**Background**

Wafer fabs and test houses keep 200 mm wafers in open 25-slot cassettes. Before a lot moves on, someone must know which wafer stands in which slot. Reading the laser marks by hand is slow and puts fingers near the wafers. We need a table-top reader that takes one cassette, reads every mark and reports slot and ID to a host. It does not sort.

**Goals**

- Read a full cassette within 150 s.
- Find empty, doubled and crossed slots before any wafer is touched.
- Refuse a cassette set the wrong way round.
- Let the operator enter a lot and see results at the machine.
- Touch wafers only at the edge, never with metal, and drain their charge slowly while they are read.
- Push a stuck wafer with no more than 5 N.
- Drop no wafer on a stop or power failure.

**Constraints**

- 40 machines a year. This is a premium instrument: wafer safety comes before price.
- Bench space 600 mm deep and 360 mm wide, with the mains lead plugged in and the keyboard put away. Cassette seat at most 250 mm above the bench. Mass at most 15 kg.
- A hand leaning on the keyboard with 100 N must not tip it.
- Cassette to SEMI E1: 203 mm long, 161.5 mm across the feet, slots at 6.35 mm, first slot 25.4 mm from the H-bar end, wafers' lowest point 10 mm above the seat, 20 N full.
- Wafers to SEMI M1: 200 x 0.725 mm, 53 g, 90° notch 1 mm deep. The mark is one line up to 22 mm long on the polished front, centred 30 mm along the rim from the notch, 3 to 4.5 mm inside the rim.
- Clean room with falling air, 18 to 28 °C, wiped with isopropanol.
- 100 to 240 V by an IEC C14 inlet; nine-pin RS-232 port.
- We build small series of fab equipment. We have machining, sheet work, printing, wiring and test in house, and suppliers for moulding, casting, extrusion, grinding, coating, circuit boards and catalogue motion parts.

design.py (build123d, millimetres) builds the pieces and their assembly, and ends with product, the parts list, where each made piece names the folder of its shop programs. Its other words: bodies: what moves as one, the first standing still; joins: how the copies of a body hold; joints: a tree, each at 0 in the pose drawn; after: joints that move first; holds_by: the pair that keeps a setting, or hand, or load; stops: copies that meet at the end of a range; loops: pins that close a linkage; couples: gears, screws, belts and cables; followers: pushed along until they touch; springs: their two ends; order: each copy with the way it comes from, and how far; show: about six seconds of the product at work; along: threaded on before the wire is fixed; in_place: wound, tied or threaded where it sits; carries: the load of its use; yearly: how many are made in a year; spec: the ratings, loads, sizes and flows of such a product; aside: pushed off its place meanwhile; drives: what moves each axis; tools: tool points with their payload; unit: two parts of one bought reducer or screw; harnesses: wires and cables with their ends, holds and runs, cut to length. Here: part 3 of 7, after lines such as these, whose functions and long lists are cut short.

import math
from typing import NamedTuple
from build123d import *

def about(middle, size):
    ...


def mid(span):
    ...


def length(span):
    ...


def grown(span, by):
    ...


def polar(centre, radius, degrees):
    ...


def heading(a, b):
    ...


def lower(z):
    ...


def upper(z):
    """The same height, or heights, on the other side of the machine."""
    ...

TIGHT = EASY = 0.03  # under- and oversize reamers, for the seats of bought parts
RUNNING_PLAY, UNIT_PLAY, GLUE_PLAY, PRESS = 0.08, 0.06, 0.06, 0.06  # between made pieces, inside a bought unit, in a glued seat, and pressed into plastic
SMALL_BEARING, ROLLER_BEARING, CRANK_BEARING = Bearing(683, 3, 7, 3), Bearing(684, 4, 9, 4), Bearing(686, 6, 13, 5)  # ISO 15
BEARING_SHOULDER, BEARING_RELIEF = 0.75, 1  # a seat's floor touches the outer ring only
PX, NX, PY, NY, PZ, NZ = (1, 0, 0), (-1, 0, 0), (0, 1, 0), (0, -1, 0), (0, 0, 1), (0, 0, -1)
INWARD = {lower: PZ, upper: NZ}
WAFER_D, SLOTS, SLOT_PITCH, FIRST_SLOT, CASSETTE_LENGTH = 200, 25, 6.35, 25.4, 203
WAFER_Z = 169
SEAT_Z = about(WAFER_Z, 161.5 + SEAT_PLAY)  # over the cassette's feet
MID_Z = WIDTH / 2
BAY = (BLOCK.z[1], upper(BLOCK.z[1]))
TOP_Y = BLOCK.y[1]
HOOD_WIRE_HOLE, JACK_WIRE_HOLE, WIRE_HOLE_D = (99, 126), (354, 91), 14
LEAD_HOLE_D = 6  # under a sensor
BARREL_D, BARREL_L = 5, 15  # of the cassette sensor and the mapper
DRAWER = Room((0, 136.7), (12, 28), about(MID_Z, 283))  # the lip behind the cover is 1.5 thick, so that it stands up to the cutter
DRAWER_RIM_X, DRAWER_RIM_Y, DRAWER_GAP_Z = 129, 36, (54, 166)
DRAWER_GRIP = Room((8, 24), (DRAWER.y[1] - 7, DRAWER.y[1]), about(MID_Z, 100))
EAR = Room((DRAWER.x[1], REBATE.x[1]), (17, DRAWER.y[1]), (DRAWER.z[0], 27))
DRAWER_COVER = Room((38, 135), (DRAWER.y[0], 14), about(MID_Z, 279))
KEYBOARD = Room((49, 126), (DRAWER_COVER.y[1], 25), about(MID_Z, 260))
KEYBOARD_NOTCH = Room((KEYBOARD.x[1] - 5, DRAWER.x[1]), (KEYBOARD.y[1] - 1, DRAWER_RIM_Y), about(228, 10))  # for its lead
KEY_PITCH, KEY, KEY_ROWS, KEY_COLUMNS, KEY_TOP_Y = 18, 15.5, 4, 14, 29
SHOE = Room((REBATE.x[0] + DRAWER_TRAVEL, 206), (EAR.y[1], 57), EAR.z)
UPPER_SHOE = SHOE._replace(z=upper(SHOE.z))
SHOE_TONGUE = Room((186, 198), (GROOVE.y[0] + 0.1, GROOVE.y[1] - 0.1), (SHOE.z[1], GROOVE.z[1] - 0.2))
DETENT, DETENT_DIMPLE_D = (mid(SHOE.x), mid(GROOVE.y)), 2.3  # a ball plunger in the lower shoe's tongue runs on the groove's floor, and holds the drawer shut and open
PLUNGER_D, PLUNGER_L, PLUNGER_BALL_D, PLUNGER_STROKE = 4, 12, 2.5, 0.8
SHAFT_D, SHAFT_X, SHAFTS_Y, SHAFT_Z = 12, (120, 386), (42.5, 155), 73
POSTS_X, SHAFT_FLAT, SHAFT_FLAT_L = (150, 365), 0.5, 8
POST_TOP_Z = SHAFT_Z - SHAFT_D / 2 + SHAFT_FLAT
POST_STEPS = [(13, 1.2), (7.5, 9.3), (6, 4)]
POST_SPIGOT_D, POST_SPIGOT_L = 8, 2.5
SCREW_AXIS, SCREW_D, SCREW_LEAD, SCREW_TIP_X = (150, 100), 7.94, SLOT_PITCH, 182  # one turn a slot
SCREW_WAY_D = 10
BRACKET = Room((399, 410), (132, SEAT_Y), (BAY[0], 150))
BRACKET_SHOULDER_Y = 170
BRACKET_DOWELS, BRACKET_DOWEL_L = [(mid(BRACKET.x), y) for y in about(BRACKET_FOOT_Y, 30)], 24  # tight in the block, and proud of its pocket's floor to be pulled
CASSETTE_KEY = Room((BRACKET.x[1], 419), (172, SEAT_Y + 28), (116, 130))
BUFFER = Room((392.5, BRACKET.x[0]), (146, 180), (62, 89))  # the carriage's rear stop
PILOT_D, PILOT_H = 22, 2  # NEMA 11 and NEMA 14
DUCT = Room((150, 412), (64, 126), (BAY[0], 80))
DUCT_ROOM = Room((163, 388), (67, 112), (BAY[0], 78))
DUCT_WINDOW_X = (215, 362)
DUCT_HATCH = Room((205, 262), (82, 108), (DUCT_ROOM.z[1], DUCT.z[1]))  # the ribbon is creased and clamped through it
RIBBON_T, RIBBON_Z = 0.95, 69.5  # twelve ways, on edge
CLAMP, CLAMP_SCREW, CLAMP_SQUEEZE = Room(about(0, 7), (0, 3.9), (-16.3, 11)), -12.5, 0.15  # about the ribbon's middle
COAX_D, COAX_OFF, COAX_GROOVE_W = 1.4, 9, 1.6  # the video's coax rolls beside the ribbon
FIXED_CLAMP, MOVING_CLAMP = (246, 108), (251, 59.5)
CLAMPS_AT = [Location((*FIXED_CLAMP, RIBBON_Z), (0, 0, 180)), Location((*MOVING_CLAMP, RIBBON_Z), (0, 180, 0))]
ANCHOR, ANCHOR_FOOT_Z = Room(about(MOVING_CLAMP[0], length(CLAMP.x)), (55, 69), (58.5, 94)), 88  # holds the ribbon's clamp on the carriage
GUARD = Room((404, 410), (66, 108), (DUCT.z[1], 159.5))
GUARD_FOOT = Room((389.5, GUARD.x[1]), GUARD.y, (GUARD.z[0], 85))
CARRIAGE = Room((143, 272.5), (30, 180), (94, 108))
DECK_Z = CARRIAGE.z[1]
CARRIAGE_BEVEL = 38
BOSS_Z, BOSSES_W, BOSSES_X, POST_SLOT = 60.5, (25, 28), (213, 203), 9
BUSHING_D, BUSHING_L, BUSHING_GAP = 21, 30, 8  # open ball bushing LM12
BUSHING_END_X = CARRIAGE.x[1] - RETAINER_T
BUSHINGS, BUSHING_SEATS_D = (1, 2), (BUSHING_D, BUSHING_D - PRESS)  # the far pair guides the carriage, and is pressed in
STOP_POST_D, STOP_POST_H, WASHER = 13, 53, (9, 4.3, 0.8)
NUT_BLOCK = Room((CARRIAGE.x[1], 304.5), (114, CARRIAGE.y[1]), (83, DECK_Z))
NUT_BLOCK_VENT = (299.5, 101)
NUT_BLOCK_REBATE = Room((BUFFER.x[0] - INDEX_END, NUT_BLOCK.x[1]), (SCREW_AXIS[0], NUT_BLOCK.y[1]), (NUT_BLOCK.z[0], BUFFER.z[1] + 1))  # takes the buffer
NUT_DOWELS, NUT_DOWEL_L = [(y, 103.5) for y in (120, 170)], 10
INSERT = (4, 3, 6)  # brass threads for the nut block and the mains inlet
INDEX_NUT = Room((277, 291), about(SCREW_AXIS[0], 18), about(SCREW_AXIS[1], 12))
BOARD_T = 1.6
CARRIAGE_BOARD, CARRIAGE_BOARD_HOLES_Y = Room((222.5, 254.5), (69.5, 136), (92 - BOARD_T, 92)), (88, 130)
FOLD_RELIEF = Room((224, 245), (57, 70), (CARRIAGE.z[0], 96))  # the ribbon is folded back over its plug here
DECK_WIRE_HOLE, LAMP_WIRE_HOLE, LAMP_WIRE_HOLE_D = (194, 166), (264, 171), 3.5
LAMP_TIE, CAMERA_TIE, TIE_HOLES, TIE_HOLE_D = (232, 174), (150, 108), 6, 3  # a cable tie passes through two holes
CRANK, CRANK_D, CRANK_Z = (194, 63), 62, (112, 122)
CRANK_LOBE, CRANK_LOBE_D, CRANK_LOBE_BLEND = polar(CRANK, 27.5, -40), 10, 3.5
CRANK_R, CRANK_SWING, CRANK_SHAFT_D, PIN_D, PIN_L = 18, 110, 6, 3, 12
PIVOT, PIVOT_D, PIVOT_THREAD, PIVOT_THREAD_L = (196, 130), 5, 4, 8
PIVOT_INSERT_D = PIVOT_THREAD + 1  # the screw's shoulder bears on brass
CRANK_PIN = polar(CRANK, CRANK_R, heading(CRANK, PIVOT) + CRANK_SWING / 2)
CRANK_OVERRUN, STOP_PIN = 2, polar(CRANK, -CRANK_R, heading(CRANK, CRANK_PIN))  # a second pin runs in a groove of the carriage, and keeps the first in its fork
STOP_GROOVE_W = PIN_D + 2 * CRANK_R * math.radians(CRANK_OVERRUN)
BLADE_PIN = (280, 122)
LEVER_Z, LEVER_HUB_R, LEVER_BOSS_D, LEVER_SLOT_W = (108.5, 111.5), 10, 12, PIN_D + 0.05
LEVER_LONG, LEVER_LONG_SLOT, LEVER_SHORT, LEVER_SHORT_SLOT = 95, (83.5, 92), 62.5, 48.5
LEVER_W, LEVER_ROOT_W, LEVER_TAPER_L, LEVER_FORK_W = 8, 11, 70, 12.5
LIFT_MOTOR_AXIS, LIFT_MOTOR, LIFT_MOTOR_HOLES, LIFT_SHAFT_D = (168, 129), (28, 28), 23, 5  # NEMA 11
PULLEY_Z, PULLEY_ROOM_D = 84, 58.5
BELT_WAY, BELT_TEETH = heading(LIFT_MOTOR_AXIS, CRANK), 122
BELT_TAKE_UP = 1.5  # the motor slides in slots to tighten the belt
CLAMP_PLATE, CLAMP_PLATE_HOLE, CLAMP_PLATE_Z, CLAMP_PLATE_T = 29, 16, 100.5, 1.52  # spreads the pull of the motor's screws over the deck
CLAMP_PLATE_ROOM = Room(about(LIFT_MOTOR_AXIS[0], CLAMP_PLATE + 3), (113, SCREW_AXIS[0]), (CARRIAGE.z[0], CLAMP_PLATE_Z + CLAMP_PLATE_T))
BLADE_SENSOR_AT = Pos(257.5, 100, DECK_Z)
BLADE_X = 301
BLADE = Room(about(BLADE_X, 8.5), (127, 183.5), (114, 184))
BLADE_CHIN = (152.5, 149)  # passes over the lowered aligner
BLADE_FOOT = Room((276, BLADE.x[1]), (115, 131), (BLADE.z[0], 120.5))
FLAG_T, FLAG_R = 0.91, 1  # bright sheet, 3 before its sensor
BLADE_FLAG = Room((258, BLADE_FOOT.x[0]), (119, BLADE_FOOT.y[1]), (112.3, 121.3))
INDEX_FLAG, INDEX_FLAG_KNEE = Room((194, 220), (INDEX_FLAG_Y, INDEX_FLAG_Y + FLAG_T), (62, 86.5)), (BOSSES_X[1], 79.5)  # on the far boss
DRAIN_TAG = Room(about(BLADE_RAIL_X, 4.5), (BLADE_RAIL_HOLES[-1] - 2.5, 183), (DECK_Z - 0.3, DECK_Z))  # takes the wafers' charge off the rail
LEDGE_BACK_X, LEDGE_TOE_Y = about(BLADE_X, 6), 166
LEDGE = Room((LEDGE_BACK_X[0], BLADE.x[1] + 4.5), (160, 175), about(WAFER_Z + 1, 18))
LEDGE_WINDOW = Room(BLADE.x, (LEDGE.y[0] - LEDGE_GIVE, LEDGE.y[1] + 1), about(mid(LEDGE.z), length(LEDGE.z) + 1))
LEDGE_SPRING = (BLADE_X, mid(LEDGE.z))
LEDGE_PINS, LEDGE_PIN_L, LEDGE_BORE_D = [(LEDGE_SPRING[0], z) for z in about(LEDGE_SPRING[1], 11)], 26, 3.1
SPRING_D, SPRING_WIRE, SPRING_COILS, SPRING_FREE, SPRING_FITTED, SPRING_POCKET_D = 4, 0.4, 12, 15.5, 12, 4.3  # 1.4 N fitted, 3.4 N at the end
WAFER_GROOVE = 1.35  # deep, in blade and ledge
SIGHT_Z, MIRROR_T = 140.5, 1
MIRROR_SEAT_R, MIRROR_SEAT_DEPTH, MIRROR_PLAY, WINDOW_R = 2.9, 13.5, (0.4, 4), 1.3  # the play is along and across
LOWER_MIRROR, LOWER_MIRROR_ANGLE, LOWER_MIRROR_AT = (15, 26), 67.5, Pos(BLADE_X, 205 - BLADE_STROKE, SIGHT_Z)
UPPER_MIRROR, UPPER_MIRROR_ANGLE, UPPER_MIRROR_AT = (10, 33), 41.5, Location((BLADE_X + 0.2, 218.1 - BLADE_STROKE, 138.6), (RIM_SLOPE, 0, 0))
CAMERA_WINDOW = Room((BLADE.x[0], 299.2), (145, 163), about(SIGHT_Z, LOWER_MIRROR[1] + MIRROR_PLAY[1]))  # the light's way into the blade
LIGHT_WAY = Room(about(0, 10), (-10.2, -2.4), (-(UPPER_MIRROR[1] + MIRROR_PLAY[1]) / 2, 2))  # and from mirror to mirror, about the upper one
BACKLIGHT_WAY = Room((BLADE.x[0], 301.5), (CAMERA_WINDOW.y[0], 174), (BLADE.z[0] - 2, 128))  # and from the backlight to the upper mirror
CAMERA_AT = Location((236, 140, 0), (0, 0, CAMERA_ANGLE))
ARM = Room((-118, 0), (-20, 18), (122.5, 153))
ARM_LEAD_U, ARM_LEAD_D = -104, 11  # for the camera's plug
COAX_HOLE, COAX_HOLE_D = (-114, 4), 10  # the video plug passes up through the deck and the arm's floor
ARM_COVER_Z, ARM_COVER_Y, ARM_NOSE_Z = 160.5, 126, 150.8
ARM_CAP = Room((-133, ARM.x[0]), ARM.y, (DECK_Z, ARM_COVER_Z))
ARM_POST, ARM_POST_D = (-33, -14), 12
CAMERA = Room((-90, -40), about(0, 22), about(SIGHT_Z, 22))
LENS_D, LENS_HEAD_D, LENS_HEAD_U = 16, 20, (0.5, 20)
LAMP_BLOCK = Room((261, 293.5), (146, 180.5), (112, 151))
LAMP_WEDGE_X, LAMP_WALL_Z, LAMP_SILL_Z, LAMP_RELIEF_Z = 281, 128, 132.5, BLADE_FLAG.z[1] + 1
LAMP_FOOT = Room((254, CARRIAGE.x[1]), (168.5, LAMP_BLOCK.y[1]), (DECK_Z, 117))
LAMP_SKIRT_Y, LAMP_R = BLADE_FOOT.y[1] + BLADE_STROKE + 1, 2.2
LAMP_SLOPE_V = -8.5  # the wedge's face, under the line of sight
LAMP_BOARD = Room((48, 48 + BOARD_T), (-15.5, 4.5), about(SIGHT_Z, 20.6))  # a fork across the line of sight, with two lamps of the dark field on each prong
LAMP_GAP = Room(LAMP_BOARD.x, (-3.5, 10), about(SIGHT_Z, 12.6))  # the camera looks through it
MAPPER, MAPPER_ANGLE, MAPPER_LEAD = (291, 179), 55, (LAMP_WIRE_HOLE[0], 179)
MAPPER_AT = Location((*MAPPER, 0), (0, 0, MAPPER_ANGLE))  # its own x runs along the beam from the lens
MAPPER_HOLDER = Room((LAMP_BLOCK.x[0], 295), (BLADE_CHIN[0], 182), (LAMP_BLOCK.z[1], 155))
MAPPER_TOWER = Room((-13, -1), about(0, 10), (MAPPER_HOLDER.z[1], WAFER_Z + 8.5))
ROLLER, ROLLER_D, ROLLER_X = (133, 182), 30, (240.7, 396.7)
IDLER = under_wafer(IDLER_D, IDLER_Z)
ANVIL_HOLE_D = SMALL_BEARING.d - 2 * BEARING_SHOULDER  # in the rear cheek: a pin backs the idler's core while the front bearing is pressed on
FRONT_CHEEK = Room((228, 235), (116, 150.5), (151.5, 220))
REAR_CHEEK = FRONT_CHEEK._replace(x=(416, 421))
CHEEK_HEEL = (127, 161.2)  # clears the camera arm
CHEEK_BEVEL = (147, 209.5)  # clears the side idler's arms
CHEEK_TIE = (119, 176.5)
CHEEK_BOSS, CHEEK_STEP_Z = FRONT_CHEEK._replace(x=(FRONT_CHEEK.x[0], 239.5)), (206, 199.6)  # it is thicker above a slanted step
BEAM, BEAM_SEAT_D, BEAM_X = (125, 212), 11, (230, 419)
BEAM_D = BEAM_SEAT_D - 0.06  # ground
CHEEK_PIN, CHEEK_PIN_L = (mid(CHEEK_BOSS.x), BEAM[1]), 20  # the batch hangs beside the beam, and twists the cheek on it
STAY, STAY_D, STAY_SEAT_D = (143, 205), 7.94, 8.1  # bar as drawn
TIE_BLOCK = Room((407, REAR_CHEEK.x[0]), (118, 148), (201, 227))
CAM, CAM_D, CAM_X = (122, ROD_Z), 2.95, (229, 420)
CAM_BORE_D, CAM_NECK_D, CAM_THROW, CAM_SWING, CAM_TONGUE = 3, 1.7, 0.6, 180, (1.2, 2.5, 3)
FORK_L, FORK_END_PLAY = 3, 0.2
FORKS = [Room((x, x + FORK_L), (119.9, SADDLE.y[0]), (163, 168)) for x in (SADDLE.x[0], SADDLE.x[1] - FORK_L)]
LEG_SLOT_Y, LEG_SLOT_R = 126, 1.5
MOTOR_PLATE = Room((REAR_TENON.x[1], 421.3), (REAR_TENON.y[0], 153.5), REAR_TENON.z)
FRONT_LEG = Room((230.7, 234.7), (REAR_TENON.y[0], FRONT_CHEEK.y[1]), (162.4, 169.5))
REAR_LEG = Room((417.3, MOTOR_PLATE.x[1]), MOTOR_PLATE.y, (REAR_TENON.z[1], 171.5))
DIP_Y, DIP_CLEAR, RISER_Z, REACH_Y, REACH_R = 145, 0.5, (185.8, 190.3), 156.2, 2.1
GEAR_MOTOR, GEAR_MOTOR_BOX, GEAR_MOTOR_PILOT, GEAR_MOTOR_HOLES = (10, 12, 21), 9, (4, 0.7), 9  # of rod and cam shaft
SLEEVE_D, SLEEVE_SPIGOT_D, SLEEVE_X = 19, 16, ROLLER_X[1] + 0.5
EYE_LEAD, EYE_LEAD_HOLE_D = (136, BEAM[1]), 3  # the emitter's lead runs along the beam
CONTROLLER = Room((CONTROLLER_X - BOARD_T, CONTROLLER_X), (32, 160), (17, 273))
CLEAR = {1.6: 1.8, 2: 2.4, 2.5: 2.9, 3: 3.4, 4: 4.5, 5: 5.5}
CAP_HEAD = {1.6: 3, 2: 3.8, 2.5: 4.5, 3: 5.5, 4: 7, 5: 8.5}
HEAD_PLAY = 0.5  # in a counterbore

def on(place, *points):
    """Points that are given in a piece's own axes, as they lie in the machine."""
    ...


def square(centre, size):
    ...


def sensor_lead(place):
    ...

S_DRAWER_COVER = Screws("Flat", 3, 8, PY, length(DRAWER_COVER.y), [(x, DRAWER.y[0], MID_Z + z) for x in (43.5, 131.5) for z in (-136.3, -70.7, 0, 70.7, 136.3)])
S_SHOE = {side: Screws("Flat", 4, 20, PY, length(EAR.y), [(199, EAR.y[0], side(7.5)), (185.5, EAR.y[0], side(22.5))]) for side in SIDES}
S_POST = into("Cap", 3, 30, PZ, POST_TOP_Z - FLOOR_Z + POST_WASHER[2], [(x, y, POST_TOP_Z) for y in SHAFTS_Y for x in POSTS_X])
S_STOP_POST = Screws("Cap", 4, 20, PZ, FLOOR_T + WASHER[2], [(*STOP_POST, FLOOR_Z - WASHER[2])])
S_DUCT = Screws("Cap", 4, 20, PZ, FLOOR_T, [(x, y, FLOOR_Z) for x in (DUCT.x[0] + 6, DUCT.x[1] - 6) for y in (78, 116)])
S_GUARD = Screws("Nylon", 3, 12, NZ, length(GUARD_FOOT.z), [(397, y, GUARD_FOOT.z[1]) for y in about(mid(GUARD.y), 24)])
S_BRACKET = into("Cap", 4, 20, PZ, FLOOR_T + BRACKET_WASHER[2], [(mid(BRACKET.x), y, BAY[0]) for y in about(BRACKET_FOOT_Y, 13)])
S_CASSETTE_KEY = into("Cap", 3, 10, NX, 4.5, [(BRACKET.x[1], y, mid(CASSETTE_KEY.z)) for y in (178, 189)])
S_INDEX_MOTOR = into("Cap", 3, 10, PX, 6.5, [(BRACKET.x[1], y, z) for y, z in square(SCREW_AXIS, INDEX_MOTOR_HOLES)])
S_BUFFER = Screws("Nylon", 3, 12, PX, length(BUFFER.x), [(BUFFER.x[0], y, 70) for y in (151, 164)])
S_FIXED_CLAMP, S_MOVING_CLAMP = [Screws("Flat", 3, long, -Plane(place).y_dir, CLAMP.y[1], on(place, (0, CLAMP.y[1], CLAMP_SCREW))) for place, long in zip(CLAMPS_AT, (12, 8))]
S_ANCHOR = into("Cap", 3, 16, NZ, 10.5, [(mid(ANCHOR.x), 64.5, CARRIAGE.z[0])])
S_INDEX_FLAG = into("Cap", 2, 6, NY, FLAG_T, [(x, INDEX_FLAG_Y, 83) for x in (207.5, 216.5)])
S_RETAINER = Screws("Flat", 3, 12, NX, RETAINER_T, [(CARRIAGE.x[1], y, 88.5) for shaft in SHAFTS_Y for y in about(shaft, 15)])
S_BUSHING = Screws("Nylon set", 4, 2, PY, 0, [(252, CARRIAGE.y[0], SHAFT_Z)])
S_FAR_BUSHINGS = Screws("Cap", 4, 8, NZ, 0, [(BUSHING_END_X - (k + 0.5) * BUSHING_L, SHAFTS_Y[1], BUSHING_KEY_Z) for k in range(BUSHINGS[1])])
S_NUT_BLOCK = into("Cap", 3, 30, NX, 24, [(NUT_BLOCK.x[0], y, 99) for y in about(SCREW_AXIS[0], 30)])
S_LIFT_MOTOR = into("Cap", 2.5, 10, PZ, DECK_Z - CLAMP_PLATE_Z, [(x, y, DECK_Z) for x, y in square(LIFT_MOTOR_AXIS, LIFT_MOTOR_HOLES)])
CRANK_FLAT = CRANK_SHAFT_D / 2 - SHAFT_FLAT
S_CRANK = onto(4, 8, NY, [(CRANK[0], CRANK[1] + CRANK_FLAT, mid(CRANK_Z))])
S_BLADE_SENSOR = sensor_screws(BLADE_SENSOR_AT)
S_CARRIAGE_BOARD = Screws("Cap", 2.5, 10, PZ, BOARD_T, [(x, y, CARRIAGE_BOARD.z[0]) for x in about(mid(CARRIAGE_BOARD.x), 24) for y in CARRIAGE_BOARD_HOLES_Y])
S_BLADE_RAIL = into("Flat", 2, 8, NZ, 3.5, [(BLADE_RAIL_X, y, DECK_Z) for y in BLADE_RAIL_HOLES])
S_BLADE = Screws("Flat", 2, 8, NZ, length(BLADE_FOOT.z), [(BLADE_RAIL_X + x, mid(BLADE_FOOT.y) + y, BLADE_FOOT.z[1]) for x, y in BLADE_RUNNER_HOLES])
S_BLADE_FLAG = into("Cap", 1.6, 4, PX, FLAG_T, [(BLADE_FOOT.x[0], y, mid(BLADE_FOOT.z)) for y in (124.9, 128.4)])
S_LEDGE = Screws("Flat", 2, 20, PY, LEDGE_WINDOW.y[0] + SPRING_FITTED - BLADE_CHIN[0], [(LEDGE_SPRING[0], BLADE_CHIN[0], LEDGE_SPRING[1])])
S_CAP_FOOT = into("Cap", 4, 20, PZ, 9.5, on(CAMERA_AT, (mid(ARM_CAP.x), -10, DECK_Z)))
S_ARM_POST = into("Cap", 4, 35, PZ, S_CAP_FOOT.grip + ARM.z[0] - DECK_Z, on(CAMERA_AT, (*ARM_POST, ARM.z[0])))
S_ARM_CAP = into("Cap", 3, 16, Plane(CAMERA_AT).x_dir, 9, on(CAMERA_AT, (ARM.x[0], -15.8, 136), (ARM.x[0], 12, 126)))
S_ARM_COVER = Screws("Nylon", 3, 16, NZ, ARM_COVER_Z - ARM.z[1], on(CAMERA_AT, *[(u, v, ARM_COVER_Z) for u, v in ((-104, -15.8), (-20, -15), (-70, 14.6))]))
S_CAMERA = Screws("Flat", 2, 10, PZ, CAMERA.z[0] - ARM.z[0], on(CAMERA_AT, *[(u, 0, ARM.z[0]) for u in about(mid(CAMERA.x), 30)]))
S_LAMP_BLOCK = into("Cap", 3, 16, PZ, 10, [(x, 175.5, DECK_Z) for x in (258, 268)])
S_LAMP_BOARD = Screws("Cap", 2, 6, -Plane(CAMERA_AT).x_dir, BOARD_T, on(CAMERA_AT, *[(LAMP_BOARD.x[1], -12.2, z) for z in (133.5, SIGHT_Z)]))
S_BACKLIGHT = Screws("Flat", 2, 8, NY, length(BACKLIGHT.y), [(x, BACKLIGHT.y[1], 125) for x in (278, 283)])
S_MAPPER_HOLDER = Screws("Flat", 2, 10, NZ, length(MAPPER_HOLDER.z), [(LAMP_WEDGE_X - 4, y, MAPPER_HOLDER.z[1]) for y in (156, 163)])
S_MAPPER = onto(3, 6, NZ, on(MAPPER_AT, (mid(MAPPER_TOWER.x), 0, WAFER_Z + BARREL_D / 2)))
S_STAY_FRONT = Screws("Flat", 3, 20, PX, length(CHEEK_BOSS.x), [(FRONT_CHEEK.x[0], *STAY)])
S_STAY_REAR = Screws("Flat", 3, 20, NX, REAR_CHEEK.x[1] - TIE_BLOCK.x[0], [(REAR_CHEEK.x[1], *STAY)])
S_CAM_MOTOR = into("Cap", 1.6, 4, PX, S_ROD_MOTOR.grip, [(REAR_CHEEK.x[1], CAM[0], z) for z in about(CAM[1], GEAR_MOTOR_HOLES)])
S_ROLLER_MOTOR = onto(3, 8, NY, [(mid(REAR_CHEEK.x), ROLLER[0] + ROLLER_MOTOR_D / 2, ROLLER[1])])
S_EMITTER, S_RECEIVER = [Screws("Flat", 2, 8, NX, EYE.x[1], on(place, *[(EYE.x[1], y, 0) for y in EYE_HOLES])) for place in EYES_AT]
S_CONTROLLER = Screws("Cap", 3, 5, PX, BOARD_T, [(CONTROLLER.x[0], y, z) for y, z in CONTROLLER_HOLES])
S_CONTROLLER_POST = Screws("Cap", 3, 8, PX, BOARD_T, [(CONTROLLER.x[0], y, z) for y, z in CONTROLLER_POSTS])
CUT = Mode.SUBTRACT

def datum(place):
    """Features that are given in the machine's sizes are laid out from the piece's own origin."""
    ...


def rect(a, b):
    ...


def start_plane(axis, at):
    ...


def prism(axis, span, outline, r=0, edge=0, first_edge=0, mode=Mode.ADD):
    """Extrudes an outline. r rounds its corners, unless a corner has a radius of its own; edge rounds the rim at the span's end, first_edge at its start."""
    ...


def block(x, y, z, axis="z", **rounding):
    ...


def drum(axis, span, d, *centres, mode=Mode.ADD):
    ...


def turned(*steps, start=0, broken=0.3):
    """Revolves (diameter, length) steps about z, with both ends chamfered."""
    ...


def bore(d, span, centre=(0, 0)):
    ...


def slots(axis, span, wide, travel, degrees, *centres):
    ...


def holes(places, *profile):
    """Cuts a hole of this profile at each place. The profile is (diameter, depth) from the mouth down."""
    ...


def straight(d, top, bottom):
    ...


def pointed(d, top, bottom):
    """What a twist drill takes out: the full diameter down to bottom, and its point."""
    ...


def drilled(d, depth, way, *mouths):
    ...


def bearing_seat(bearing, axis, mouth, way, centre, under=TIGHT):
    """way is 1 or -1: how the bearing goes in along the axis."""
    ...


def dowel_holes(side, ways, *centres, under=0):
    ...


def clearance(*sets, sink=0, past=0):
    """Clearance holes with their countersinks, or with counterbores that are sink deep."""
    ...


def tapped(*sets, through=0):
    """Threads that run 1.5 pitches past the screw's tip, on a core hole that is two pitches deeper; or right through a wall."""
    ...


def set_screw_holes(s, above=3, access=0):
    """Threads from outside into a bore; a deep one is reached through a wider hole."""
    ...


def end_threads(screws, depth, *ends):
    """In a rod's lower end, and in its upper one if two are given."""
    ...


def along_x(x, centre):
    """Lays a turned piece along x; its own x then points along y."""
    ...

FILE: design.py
# ---------------------------------------------------------------- drawer pieces
def make_drawer():
    with BuildPart() as part, datum(DRAWER.at):
        half = [(DRAWER.x[0], EAR.z[0], 1), (EAR.x[1], EAR.z[0], 0), (EAR.x[1], EAR.z[1], 3.5), (DRAWER.x[1], EAR.z[1], 3.2)]
        prism("y", DRAWER.y, half + [(x, upper(z), r) for x, z, r in half[::-1]])
        block(EAR.x, (DRAWER.y[0], EAR.y[0]), DRAWER.z, mode=CUT)
        block((DRAWER_RIM_X, DRAWER.x[1]), (DRAWER.y[1], DRAWER_RIM_Y), DRAWER.z)
        block(DRAWER.x, (DRAWER.y[1], DRAWER_RIM_Y), DRAWER_GAP_Z, mode=CUT)  # the parked carriage passes here
        block(grown(DRAWER_COVER.x, 0.2), DRAWER_COVER.y, grown(DRAWER_COVER.z, 0.2), axis="y", r=3.2, mode=CUT)
        block(grown(KEYBOARD.x, 0.1), KEYBOARD.y, grown(KEYBOARD.z, 0.1), axis="y", r=3.2, mode=CUT)
        block(about(mid(KEYBOARD.x), KEY_ROWS * KEY_PITCH), DRAWER.y, about(MID_Z, KEY_COLUMNS * KEY_PITCH), axis="y", r=3.2, mode=CUT)
        block(*KEYBOARD_NOTCH, mode=CUT)
        block(*DRAWER_GRIP, axis="y", r=6, mode=CUT)
        tapped(S_DRAWER_COVER)
        clearance(*S_SHOE.values())
    return part.part


def make_drawer_cover():
    with BuildPart() as part, datum(DRAWER_COVER.at):
        block(*DRAWER_COVER, axis="y", r=3)
        clearance(S_DRAWER_COVER)
    return part.part


def shoe(side):
    outer, inner = side(SHOE.z)
    prism("y", SHOE.y, [(SHOE.x[0], outer), (SHOE.x[1], outer), (SHOE.x[1], inner, 4), (SHOE.x[0], inner, 4)])
    block(SHOE_TONGUE.x, SHOE_TONGUE.y, side(SHOE_TONGUE.z), r=2)
    tapped(S_SHOE[side])


def make_lower_shoe():
    with BuildPart() as part, datum(SHOE.at):
        shoe(lower)
        bore(PLUNGER_D, (SHOE.z[0], SHOE_TONGUE.z[1]), DETENT)
        bore(CLEAR[PLUNGER_D], (SHOE.z[0], SHOE_TONGUE.z[1] - PLUNGER_L - 1), DETENT)
    return part.part


def make_upper_shoe():
    with BuildPart() as part, datum(UPPER_SHOE.at):
        shoe(upper)
    return part.part


# ---------------------------------------------------------------- index axis pieces
def make_guide_shaft():
    with BuildPart() as part:
        turned((SHAFT_D, length(SHAFT_X)), broken=0.8)
        with datum(along_x(SHAFT_X[0], (SHAFTS_Y[0], SHAFT_Z))):
            for x in POSTS_X:
                block(about(x, SHAFT_FLAT_L), about(SHAFTS_Y[0], SHAFT_D), (BAY[0], POST_TOP_Z), mode=CUT)
            tapped(S_POST)
    return part.part


def make_shaft_post():
    with BuildPart() as part:
        turned((POST_SPIGOT_D - EASY, POST_SPIGOT_L), *POST_STEPS, start=-POST_SPIGOT_L, broken=0.2)
        fillet(part.edges().filter_by(GeomType.CIRCLE).filter_by_position(Axis.Z, 1.1, 1.3).sort_by(SortBy.RADIUS)[0], 1.5)
        bore(CLEAR[S_POST.d], (-POST_SPIGOT_L, POST_TOP_Z))
    return part.part


def make_stop_post():
    with BuildPart() as part:
        turned((STOP_POST_D, STOP_POST_H))
        end_threads(S_STOP_POST, 12, 0)
    return part.part


def make_duct():
    """The carriage's ribbon cable rolls in it."""
    with BuildPart() as part, datum(DUCT.at):
        block(*DUCT, r=3)
        (first, last), wall, corners = about(FIXED_CLAMP[0], length(CLAMP.x)), DUCT_ROOM.y[1], rect(DUCT_ROOM.x, DUCT_ROOM.y)
        clamp_pad = [(last, wall, 3.5), (last, FIXED_CLAMP[1], 0), (first, FIXED_CLAMP[1], 0), (first, wall, 3.5)]
        prism("z", DUCT_ROOM.z, [*corners[:3], *clamp_pad, corners[3]], r=5, mode=CUT)
        block(DUCT_WINDOW_X, (DUCT.y[0], DUCT_ROOM.y[0]), DUCT_ROOM.z, mode=CUT)
        block(*DUCT_HATCH, r=5, mode=CUT)
        tapped(S_DUCT, S_GUARD)
        tapped(S_FIXED_CLAMP, through=DUCT.y[1] - FIXED_CLAMP[1])
    return part.part


def make_ribbon_clamp():
    with BuildPart() as part:
        block(*CLAMP, axis="y", r=0.5)
        block(CLAMP.x, (0, RIBBON_T - CLAMP_SQUEEZE), about(0, 2 * COAX_OFF), mode=CUT)
        for z in about(0, 2 * COAX_OFF):  # one each side, as the two clamps stand opposite ways up
            block(CLAMP.x, (0, COAX_D - CLAMP_SQUEEZE), about(z, COAX_GROOVE_W), mode=CUT)
        with datum(CLAMPS_AT[0]):
            clearance(S_FIXED_CLAMP)
    return part.part


def make_guard():
    """Keeps the motor cables out of the bay."""
    with BuildPart() as part, datum(GUARD_FOOT.at):
        (front, rear), (near, far), (foot, tip) = GUARD_FOOT.x, GUARD.y, GUARD.z
        prism("z", GUARD_FOOT.z, [(front, near, 12), (rear, near), (rear, far), (front, far, 2)])
        prism("x", GUARD.x, [(near, foot), (far, foot), (far, tip, 3), (near, tip, 3)])
        clearance(S_GUARD)
    return part.part


def make_buffer():
    with BuildPart() as part, datum(BUFFER.at):
        block(*BUFFER, axis="y", r=2)
        clearance(S_BUFFER)
    return part.part


def make_index_bracket():
    """Carries the index motor; its top is the cassette's third seat."""
    with BuildPart() as part, datum(BRACKET.at):
        (near, top), (foot, tip) = BRACKET.y, BRACKET.z
        prism("x", BRACKET.x, [(near, foot), (BRACKET_SHOULDER_Y, foot), (BRACKET_SHOULDER_Y, SEAT_Z[0] + 0.5, 4), (top, SEAT_Z[0] + 0.5), (top, tip, 2), (near, tip, 2)])
        drum("x", BRACKET.x, PILOT_D + EASY, SCREW_AXIS, mode=CUT)
        clearance(S_INDEX_MOTOR, sink=5)
        tapped(S_BRACKET, S_CASSETTE_KEY)
        tapped(S_BUFFER, through=length(BRACKET.x))
        dowel_holes(lower, INWARD, *BRACKET_DOWELS)
    return part.part


def make_cassette_key():
    with BuildPart() as part, datum(CASSETTE_KEY.at):
        block(*CASSETTE_KEY, axis="x", r=3)
        clearance(S_CASSETTE_KEY, sink=5)
    return part.part


# ---------------------------------------------------------------- carriage pieces
def shaft_way(x, y):
    drum("x", x, SHAFT_D + 2, (y, SHAFT_Z), mode=CUT)
    block(x, about(y, POST_SLOT), (BOSS_Z, SHAFT_Z), mode=CUT)

def make_carriage():
    with BuildPart() as part, datum(CARRIAGE.at):
        (front, rear), (near, far), under = CARRIAGE.x, CARRIAGE.y, CARRIAGE.z[0]
        prism("z", CARRIAGE.z, [(front, near, 3), (rear, near), (rear, far), (front + CARRIAGE_BEVEL, far, 3), (front, far - CARRIAGE_BEVEL, 3)])
        for y, wide, x, count, seat in zip(SHAFTS_Y, BOSSES_W, BOSSES_X, BUSHINGS, BUSHING_SEATS_D):
            prism("y", about(y, wide), [(x, under), (x, BOSS_Z, 4), (BUSHING_END_X, BOSS_Z, 1), (BUSHING_END_X, under)])
            drum("x", (BUSHING_END_X - count * BUSHING_L, BUSHING_END_X), seat, (y, SHAFT_Z), mode=CUT)
            shaft_way((x, BUSHING_END_X), y)
        bore(PULLEY_ROOM_D, (BOSS_Z, under), CRANK)
        with Locations((*CRANK, DECK_Z)):  # shuts the gap under the crank disc, on the side away from the lever
            Cylinder(CRANK_D / 2, CRANK_Z[0] - DECK_Z - 0.4, 180, rotation=(0, 0, 180), align=(Align.CENTER, Align.MIN, Align.MIN))
        with BuildSketch(Plane(Vector(*CRANK, DECK_Z) - CARRIAGE.at.position)):
            with BuildLine(mode=Mode.PRIVATE):
                swing = CenterArc((0, 0), CRANK_R, heading(CRANK, STOP_PIN) - CRANK_SWING, CRANK_SWING)
            SlotArc(swing, STOP_GROOVE_W)
        extrude(amount=CRANK_Z[0] - DECK_Z, dir=PZ, mode=CUT)
        for y in CARRIAGE_BOARD_HOLES_Y:
            block(CARRIAGE_BOARD.x, about(y, 5.6), (CARRIAGE_BOARD.z[1], under), r=2.5)
        block((front - 5, BOSSES_X[1] - 1), about(SCREW_AXIS[0], SCREW_WAY_D + 0.4), (under, SCREW_AXIS[1] + SCREW_WAY_D / 2 + 0.2), r=4.2, mode=CUT)
        drum("x", (BOSSES_X[1] - 6, rear), SCREW_WAY_D, SCREW_AXIS, mode=CUT)
        bore(CRANK_BEARING.d - 2 * BEARING_SHOULDER, CARRIAGE.z, CRANK)
        for z in ((under, under + CRANK_BEARING.wide), (DECK_Z - CRANK_BEARING.wide, CRANK_Z[0])):
            bore(CRANK_BEARING.d - TIGHT, z, CRANK)
        slots("z", CARRIAGE.z, PILOT_D + RUNNING_PLAY, BELT_TAKE_UP, BELT_WAY, LIFT_MOTOR_AXIS)
        slots("z", CARRIAGE.z, CLEAR[S_LIFT_MOTOR.d], BELT_TAKE_UP, BELT_WAY, *square(LIFT_MOTOR_AXIS, LIFT_MOTOR_HOLES))
        block(*CLAMP_PLATE_ROOM, r=4.2, mode=CUT)
        bore(PIVOT_INSERT_D, CARRIAGE.z, PIVOT)
        holes(S_NUT_BLOCK.places, *pointed(INSERT[0], S_NUT_BLOCK.grip, S_NUT_BLOCK.long + 2))
        drilled(PIN_D - TIGHT, NUT_DOWEL_L / 2 + 0.6, NX, *[(rear, *centre) for centre in NUT_DOWELS])
        bore(COAX_HOLE_D, CARRIAGE.z, on(CAMERA_AT, COAX_HOLE)[0][:2])
        block(*FOLD_RELIEF, r=4.2, mode=CUT)
        bore(WIRE_HOLE_D, CARRIAGE.z, DECK_WIRE_HOLE)
        bore(LAMP_WIRE_HOLE_D, CARRIAGE.z, LAMP_WIRE_HOLE)
        drum("z", CARRIAGE.z, TIE_HOLE_D, *[(LAMP_TIE[0], y) for y in about(LAMP_TIE[1], TIE_HOLES)], *[(x, CAMERA_TIE[1]) for x in about(CAMERA_TIE[0], TIE_HOLES)], mode=CUT)
        bore(LEAD_HOLE_D, CARRIAGE.z, sensor_lead(BLADE_SENSOR_AT)[:2])
        clearance(S_ARM_POST, S_CAP_FOOT, S_LAMP_BLOCK, S_ANCHOR, sink=7)
        tapped(S_RETAINER, S_BLADE_SENSOR, S_INDEX_FLAG)
        tapped(S_CARRIAGE_BOARD, through=DECK_Z - CARRIAGE_BOARD.z[1])
        set_screw_holes(S_BUSHING)
        holes(S_FAR_BUSHINGS.places, *straight(CAP_HEAD[S_FAR_BUSHINGS.d] + HEAD_PLAY, SHAFT_Z - DECK_Z, 0), *straight(S_FAR_BUSHINGS.d, 0, S_FAR_BUSHINGS.long))
    return part.part


def make_clamp_plate():
    with BuildPart() as part:
        block(about(0, CLAMP_PLATE), about(0, CLAMP_PLATE), (0, CLAMP_PLATE_T), r=3)
        bore(CLAMP_PLATE_HOLE, (0, CLAMP_PLATE_T))
        drum("z", (0, CLAMP_PLATE_T), CLEAR[S_LIFT_MOTOR.d], *square((0, 0), LIFT_MOTOR_HOLES), mode=CUT)
    return part.part


def make_retainer():
    with BuildPart() as part, datum(Pos(BUSHING_END_X, SHAFTS_Y[0], SHAFT_Z)):
        x = (BUSHING_END_X, CARRIAGE.x[1])
        prism("y", about(SHAFTS_Y[0], BOSSES_W[0]), [(x[0], CARRIAGE.z[0]), (x[0], BOSS_Z, 1), (x[1], BOSS_Z, 2), (x[1], CARRIAGE.z[0])])
        shaft_way(x, SHAFTS_Y[0])
        clearance(S_RETAINER)
    return part.part


def make_index_flag():
    with BuildPart() as part, datum(INDEX_FLAG.at):
        (edge, tail), (tip, top), (knee_x, knee_z) = INDEX_FLAG.x, INDEX_FLAG.z, INDEX_FLAG_KNEE
        prism("y", INDEX_FLAG.y, [(edge, tip), (knee_x, tip), (knee_x, knee_z), (tail, knee_z), (tail, top), (edge, top)], r=FLAG_R)
        clearance(S_INDEX_FLAG)
    return part.part


def make_nut_block():
    with BuildPart() as part, datum(NUT_BLOCK.at):
        block(*NUT_BLOCK, axis="y", r=1)
        block(*NUT_BLOCK_REBATE, mode=CUT)
        block(NUT_BLOCK.x, about(SCREW_AXIS[0], SCREW_WAY_D), (NUT_BLOCK.z[0], SCREW_AXIS[1] + SCREW_WAY_D / 2), mode=CUT)
        block(grown(INDEX_NUT.x, -TIGHT / 2), grown(INDEX_NUT.y, -TIGHT / 2), (NUT_BLOCK.z[0], INDEX_NUT.z[1]), r=3.2, mode=CUT)
        drilled(2, 8, PY, (NUT_BLOCK_VENT[0], NUT_BLOCK.y[0], NUT_BLOCK_VENT[1]))
        block(grown(DRAIN_TAG.x, 0.75), grown(DRAIN_TAG.y, 0.75), DRAIN_TAG.z, r=2.9, mode=CUT)
        drilled(PIN_D, NUT_DOWEL_L / 2 + 2, PX, *[(NUT_BLOCK.x[0], *centre) for centre in NUT_DOWELS])
        clearance(S_NUT_BLOCK, sink=9)
        tapped(S_BLADE_RAIL)
    return part.part


def make_ribbon_anchor():
    with BuildPart() as part, datum(ANCHOR.at):
        (back, toe), (tip, root), face = ANCHOR.y, ANCHOR.z, MOVING_CLAMP[1]
        prism("x", ANCHOR.x, [(back, tip), (face, tip), (face, ANCHOR_FOOT_Z, 2), (toe, ANCHOR_FOOT_Z, 1), (toe, root), (back, root)])
        tapped(S_MOVING_CLAMP, through=face - back)
        tapped(S_ANCHOR, through=root - ANCHOR_FOOT_Z)
    return part.part


def make_crank_disc():
    with BuildPart() as part, datum(Pos(*CRANK, DECK_Z)):
        with BuildSketch(Plane.XY.offset(CRANK_Z[0] - DECK_Z)):
            Circle(CRANK_D / 2)
            with Locations(Vector(CRANK_LOBE) - CRANK):
                Circle(CRANK_LOBE_D / 2)
            for amount in (CRANK_LOBE_BLEND, -CRANK_LOBE_BLEND):
                offset(amount=amount)
        extrude(amount=length(CRANK_Z))
        drum("z", (DECK_Z, CRANK_Z[0]), 8, CRANK)
        bore(CRANK_SHAFT_D, (DECK_Z, CRANK_Z[1]), CRANK)
        drum("z", CRANK_Z, PIN_D - TIGHT, CRANK_PIN, STOP_PIN, mode=CUT)
        set_screw_holes(S_CRANK, access=CRANK_D / 2)
    return part.part


def make_crank_shaft():
    with BuildPart() as part:
        long = CRANK_Z[1] - PULLEY_Z
        turned((CRANK_SHAFT_D, long))
        for z in ((0, SHAFT_FLAT_L), (long - SHAFT_FLAT_L, long)):
            block(about(0, CRANK_SHAFT_D), (CRANK_FLAT, CRANK_SHAFT_D), z, mode=CUT)
    return part.part


def make_lever():
    """A bell crank: the crank pin runs in its fork, the blade's pin in its slot."""
    with BuildPart() as part:
        with BuildSketch() as outline:
            Circle(LEVER_HUB_R)
            with Locations(Rot(Z=heading(PIVOT, BLADE_PIN))):
                with Locations((LEVER_LONG / 2, 0)):
                    SlotOverall(LEVER_LONG, LEVER_W)
                Polygon(*[(LEVER_TAPER_L, v) for v in about(0, LEVER_W)], *[(0, v) for v in about(0, -LEVER_ROOT_W)], align=None)
                with Locations((mid(LEVER_LONG_SLOT), 0)):
                    SlotCenterToCenter(length(LEVER_LONG_SLOT), LEVER_SLOT_W, mode=CUT)
            with Locations(Rot(Z=heading(PIVOT, CRANK_PIN))):
                with Locations((LEVER_SHORT / 2, 0)):
                    RectangleRounded(LEVER_SHORT, LEVER_FORK_W, 2.5)
                with Locations((LEVER_SHORT, 0)):
                    SlotCenterToCenter(2 * (LEVER_SHORT - LEVER_SHORT_SLOT), LEVER_SLOT_W, mode=CUT)
            fillet([v for v in outline.vertices() if abs(math.hypot(v.X, v.Y) - LEVER_HUB_R) < 0.01], 1.6)
        extrude(amount=length(LEVER_Z))
        drum("z", (DECK_Z - LEVER_Z[0] + 0.05, 0), LEVER_BOSS_D, (0, 0))
        bore(PIVOT_D, (-1, length(LEVER_Z)))
    return part.part


def mirror_seat(place, facing, size):
    """The floor of the pocket that a mirror is glued in, its length and its width."""
    floor = Plane((*polar((0, 0), -MIRROR_T, facing), 0), x_dir=PZ, z_dir=(*polar((0, 0), 1, facing), 0))
    return Plane(place * floor.location), size[0] + MIRROR_PLAY[0], size[1] + MIRROR_PLAY[1]


MIRROR_SEATS = [mirror_seat(LOWER_MIRROR_AT, LOWER_MIRROR_ANGLE + 90, LOWER_MIRROR), mirror_seat(UPPER_MIRROR_AT, UPPER_MIRROR_ANGLE - 90, UPPER_MIRROR)]


def wafer_groove(x, y):
    """A 90 degree groove that follows a wafer's edge; its lowest point is at y."""
    with BuildPart(mode=Mode.PRIVATE) as groove:
        with BuildSketch(start_plane("z", WAFER_Z)):
            Polygon((x, y), (x + 2, y + 2), (x - 2, y + 2), align=None)
        revolve(axis=Axis((x, y + WAFER_D / 2, WAFER_Z), PX))
    add(groove.part, mode=CUT)


def make_blade():
    """Lifts the neighbouring wafer, and holds the two mirrors."""
    with BuildPart() as part, datum(BLADE_FOOT.at):
        (root, top), (back, tip), toe, sole = BLADE.y, BLADE.z, BLADE_FOOT.y[0], BLADE_FOOT.z[1]
        block(*BLADE_FOOT)
        prism("x", BLADE.x, [(toe, back), (top, back, 2), (top, tip, 2), (BLADE_CHIN[0], tip, 2), (*BLADE_CHIN, 5), (root, sole, 5), (toe, sole)])
        for seat, long, wide in MIRROR_SEATS:
            with Locations(seat):
                block(about(0, wide), about(0, long), (0, MIRROR_SEAT_DEPTH), r=MIRROR_SEAT_R, mode=CUT)
        with Locations(UPPER_MIRROR_AT):
            block(*LIGHT_WAY, axis="x", r=WINDOW_R, mode=CUT)
        for window in (CAMERA_WINDOW, BACKLIGHT_WAY, LEDGE_WINDOW):
            block(*window, axis="x", r=WINDOW_R, mode=CUT)
        wafer_groove(BLADE_X, top - WAFER_GROOVE)
        bore(PIN_D - TIGHT, BLADE_FOOT.z, BLADE_PIN)
        drilled(PIN_D - TIGHT, LEDGE_PIN_L + 1, PY, *[(x, BLADE_CHIN[0], z) for x, z in LEDGE_PINS])
        clearance(S_BLADE, S_LEDGE)
        tapped(S_BLADE_FLAG)
    return part.part


def make_blade_flag():
    with BuildPart() as part, datum(BLADE_FLAG.at):
        (tip, back), (face, top) = BLADE_FLAG.x, BLADE_FLAG.y
        prism("z", BLADE_FLAG.z, [(tip, face), (back, face, FLAG_R + FLAG_T), (back, top), (back - FLAG_T, top), (back - FLAG_T, face + FLAG_T, FLAG_R), (tip, face + FLAG_T)])
        clearance(S_BLADE_FLAG)
    return part.part


def make_ledge():
    """Lifts the wafer that is read."""
    with BuildPart() as part, datum(LEDGE.at):
        block(*LEDGE, axis="x", r=1.5)
        block((LEDGE_BACK_X[1], LEDGE.x[1]), (LEDGE_TOE_Y, LEDGE.y[1]), LEDGE.z, mode=CUT)
        wafer_groove(BLADE_X + SLOT_PITCH, LEDGE_TOE_Y - WAFER_GROOVE)
        drum("y", LEDGE.y, LEDGE_BORE_D, *LEDGE_PINS, mode=CUT)
        drum("y", (LEDGE.y[0], LEDGE_WINDOW.y[0] + SPRING_FITTED), SPRING_POCKET_D, LEDGE_SPRING, mode=CUT)
        tapped(S_LEDGE, through=length(LEDGE.y))
    return part.part


def make_ledge_spring():
    with BuildPart() as part:
        drum("z", (0, SPRING_FITTED), SPRING_D, (0, 0))
        bore(SPRING_D - 2 * SPRING_WIRE, (0, SPRING_FITTED))
    return part.part


ARM_AT = CAMERA_AT * Pos(0, 0, SIGHT_Z)  # the origin of the arm's pieces


def make_camera_arm():
    with BuildPart() as part:
        with datum(Pos(0, 0, SIGHT_Z)):
            block(*ARM, axis="x", r=1)
            block((ARM.x[0] - 5, CAMERA.x[1] + 4), grown(CAMERA.y, 0.3), (CAMERA.z[0], ARM.z[1]), r=4, mode=CUT)
            block((CAMERA.x[1], 0), about(0, LENS_D + 1), (SIGHT_Z - LENS_D / 2 - 0.5, ARM.z[1]), mode=CUT)
            drum("y", (0, ARM.y[1]), ARM_LEAD_D, (ARM_LEAD_U, SIGHT_Z), mode=CUT)
            slots("z", ARM.z, COAX_HOLE_D, COAX_HOLE_D, 0, (ARM.x[0], COAX_HOLE[1]))
        with datum(ARM_AT):
            block(CARRIAGE.x, (ARM_COVER_Y, TOP_Y), (ARM_NOSE_Z, ARM_COVER_Z), mode=CUT)  # passes beside the idler
            tapped(S_ARM_POST, S_ARM_CAP, S_ARM_COVER)
            clearance(S_CAMERA)
    return part.part


def make_arm_cover():
    with BuildPart() as part:
        with datum(Pos(0, 0, SIGHT_Z)):
            block(ARM.x, ARM.y, (ARM.z[1], ARM_COVER_Z))
        with datum(ARM_AT):
            block(CARRIAGE.x, (ARM_COVER_Y, TOP_Y), (ARM_NOSE_Z, ARM_COVER_Z), mode=CUT)
            clearance(S_ARM_COVER)
    return part.part


def make_arm_cap():
    with BuildPart() as part:
        with datum(Pos(0, 0, SIGHT_Z)):
            block(*ARM_CAP, r=2)
        with datum(ARM_AT):
            clearance(S_ARM_CAP, sink=7)
            tapped(S_CAP_FOOT)
    return part.part


def make_arm_post():
    with BuildPart() as part:
        turned((ARM_POST_D, ARM.z[0] - DECK_Z))
        bore(CLEAR[S_ARM_POST.d], (0, ARM.z[0]))
    return part.part


def make_lamp_block():
    """Holds the lamps on both sides of the line of sight, shades it, and carries the backlight."""
    with BuildPart() as part, datum(LAMP_BLOCK.at):
        (_, rear), (near, far), (floor, roof), (toe, heel), side = *LAMP_BLOCK, LAMP_FOOT.x, LAMP_FOOT.y[0]
        block(*LAMP_BLOCK)
        block(LAMP_FOOT.x, LAMP_FOOT.y, (floor, LAMP_FOOT.z[1]))
        prism("z", (DECK_Z, floor), [(toe, side), (heel, side, LAMP_R), (heel, LAMP_SKIRT_Y, LAMP_R), (rear, LAMP_SKIRT_Y), (rear, far), (toe, far)])
        block((LAMP_WEDGE_X, rear), LAMP_BLOCK.y, (LAMP_SILL_Z, roof - 1.5), mode=CUT)
        prism("z", (floor, LAMP_RELIEF_Z), [(toe, near), (rear, near), (rear, LAMP_SKIRT_Y), (heel, LAMP_SKIRT_Y, LAMP_R), (heel, side), (toe, side)], mode=CUT)  # for the blade's foot and flag
        with Locations(CAMERA_AT):
            step, sole = LAMP_BOARD.x[0], LAMP_BOARD.y[0] - 3.5
            prism("z", (LAMP_WALL_Z, roof), [(0, LAMP_SLOPE_V), (step, LAMP_SLOPE_V), (step, sole, 3.2), (100, sole), (100, 50), (0, 50)], mode=CUT)
        bore(LAMP_WIRE_HOLE_D, (DECK_Z, LAMP_WALL_Z), LAMP_WIRE_HOLE)
        tapped(S_LAMP_BLOCK, S_LAMP_BOARD, S_BACKLIGHT, S_MAPPER_HOLDER)
    return part.part


def make_mapper_holder():
    """Roofs the lamps over, and aims the mapper past the lowered blade."""
    with BuildPart() as part, datum(MAPPER_HOLDER.at):
        block(*MAPPER_HOLDER, r=2)
        with Locations(MAPPER_AT):
            block(*MAPPER_TOWER, r=1)
            drum("x", MAPPER_TOWER.x, BARREL_D + EASY, (0, WAFER_Z), mode=CUT)
        bore(TIE_HOLE_D, MAPPER_HOLDER.z, MAPPER_LEAD)
        clearance(S_MAPPER_HOLDER)
        set_screw_holes(S_MAPPER)
    return part.part


LAMP_BOARD_AT = CAMERA_AT * Plane((LAMP_BOARD.x[0], LAMP_BOARD.y[0], LAMP_BOARD.z[1]), x_dir=NZ, z_dir=PX).location
CARRIAGE_BOARD_AT = Plane((CARRIAGE_BOARD.x[0], CARRIAGE_BOARD.y[1], CARRIAGE_BOARD.z[1]), x_dir=PX, z_dir=NZ).location
CONTROLLER_AT = Plane((CONTROLLER.x[1], CONTROLLER.y[0], CONTROLLER.z[0]), x_dir=PZ, z_dir=NX).location


def bare_board(wide, high, place, *sets, gap=None):
    with BuildPart() as part:
        block((0, wide), (0, high), (0, BOARD_T), r=1.5)
        if gap:
            block(*gap, (0, BOARD_T), r=1, mode=CUT)
        for screws in sets:
            drum("z", (0, BOARD_T), screws.d + 0.2, *[tuple((place.inverse() * screw).position)[:2] for screw in screws.places], mode=CUT)
    return part.part


def make_lamp_board():
    wide = length(LAMP_BOARD.z)
    return bare_board(wide, length(LAMP_BOARD.y), LAMP_BOARD_AT, S_LAMP_BOARD, gap=(about(wide / 2, length(LAMP_GAP.z)), [v - LAMP_BOARD.y[0] for v in LAMP_GAP.y]))


def make_carriage_board():
    return bare_board(length(CARRIAGE_BOARD.x), length(CARRIAGE_BOARD.y), CARRIAGE_BOARD_AT, S_CARRIAGE_BOARD)


def make_controller_board():
    return bare_board(length(CONTROLLER.z), length(CONTROLLER.y), CONTROLLER_AT, S_CONTROLLER, S_CONTROLLER_POST)


# ---------------------------------------------------------------- aligner pieces
def cheek_bevel():
    return [(FRONT_CHEEK.y[1], CHEEK_BEVEL[1]), (CHEEK_BEVEL[0], FRONT_CHEEK.z[1])]


def make_front_cheek():
    with BuildPart() as part, datum(FRONT_CHEEK.at):
        inside, (near, far), (low, high) = FRONT_CHEEK.x[1], FRONT_CHEEK.y, FRONT_CHEEK.z
        prism("x", CHEEK_BOSS.x, [(near, CHEEK_HEEL[1]), CHEEK_HEEL, (CHEEK_HEEL[0] + 3, low), (far, low), *cheek_bevel(), (near, high)], r=2)
        prism("x", (inside, CHEEK_BOSS.x[1]), [*zip(FRONT_CHEEK.y, CHEEK_STEP_Z), (far, low), (near, low)], mode=CUT)
        drum("x", (BEAM_X[0], CHEEK_BOSS.x[1]), BEAM_SEAT_D, BEAM, mode=CUT)
        drum("x", FRONT_CHEEK.x, CAM_BORE_D, CAM, mode=CUT)
        (left, right), sill, end = grown(FRONT_LEG.z, RUNNING_PLAY / 2), DIP_Y - 2 * CAM_THROW - DIP_CLEAR, RISER_Z[1] + DIP_CLEAR
        prism("x", (FRONT_LEG.x[0] - DIP_CLEAR, inside), [(LEG_SLOT_Y, left), (TOP_Y, left), (TOP_Y, end), (sill, end), (sill, right, REACH_R), (LEG_SLOT_Y, right)], r=LEG_SLOT_R, mode=CUT)
        bearing_seat(ROLLER_BEARING, "x", inside, -1, ROLLER)
        bearing_seat(SMALL_BEARING, "x", inside, -1, IDLER)
        clearance(S_STAY_FRONT)
        tapped(S_EMITTER, through=length(FRONT_CHEEK.x))
        drilled(PIN_D, CHEEK_PIN_L + 2, PY, (CHEEK_PIN[0], near, CHEEK_PIN[1]))
    return part.part


def make_rear_cheek():
    with BuildPart() as part, datum(REAR_CHEEK.at):
        (inside, outside), (near, far), (low, high) = REAR_CHEEK
        prism("x", REAR_CHEEK.x, [(near, low), (far, low), *cheek_bevel(), (near, high)], r=2)
        drum("x", (inside, BEAM_X[1]), BEAM_SEAT_D, BEAM, mode=CUT)
        drum("x", REAR_CHEEK.x, SLEEVE_SPIGOT_D, ROLLER, mode=CUT)
        drum("x", REAR_CHEEK.x, CAM_BORE_D, CAM, mode=CUT)
        drum("x", (CAM_X[1], outside), GEAR_MOTOR_PILOT[0] + 0.1, CAM, mode=CUT)
        block(REAR_CHEEK.x, (LEG_SLOT_Y, TOP_Y), grown((MOTOR_PLATE.z[0], REAR_LEG.z[1]), RUNNING_PLAY / 2), axis="x", r=LEG_SLOT_R, mode=CUT)
        bearing_seat(SMALL_BEARING, "x", inside, 1, IDLER)
        drum("x", REAR_CHEEK.x, ANVIL_HOLE_D, IDLER, mode=CUT)
        drum("x", REAR_CHEEK.x, TIE_HOLE_D, *[(CHEEK_TIE[0], z) for z in about(CHEEK_TIE[1], TIE_HOLES)], mode=CUT)
        drum("x", REAR_CHEEK.x, EYE_LEAD_HOLE_D, EYE_LEAD, mode=CUT)
        clearance(S_STAY_REAR)
        clearance(S_CAM_MOTOR, sink=3)
        tapped(S_RECEIVER, through=length(REAR_CHEEK.x))
        set_screw_holes(S_ROLLER_MOTOR)
    return part.part


def make_beam():
    with BuildPart() as part:
        turned((BEAM_D, length(BEAM_X)), broken=0.5)
        drum("x", about(0, BEAM_D), PIN_D, (0, CHEEK_PIN[0] - BEAM_X[0]), mode=CUT)
    return part.part


def make_stay():
    with BuildPart() as part:
        long = TIE_BLOCK.x[0] - CHEEK_BOSS.x[1]
        turned((STAY_D, long))
        end_threads(S_STAY_FRONT, 10, 0, long)
    return part.part

def make_cam_shaft():
    """The motor's tongue drives it by the slot in its rear end."""
    with BuildPart() as part:
        long, (tongue, _, deep) = length(CAM_X), CAM_TONGUE
        turned((CAM_D, long), broken=0.2)
        for fork in FORKS:
            neck = [x - CAM_X[0] for x in grown(fork.x, FORK_END_PLAY)]
            bore(CAM_BORE_D, neck)
            drum("z", neck, CAM_NECK_D, (CAM_THROW, 0))
        block(about(0, tongue + RUNNING_PLAY), about(0, CAM_BORE_D), (long - deep, long), mode=CUT)
    return part.part
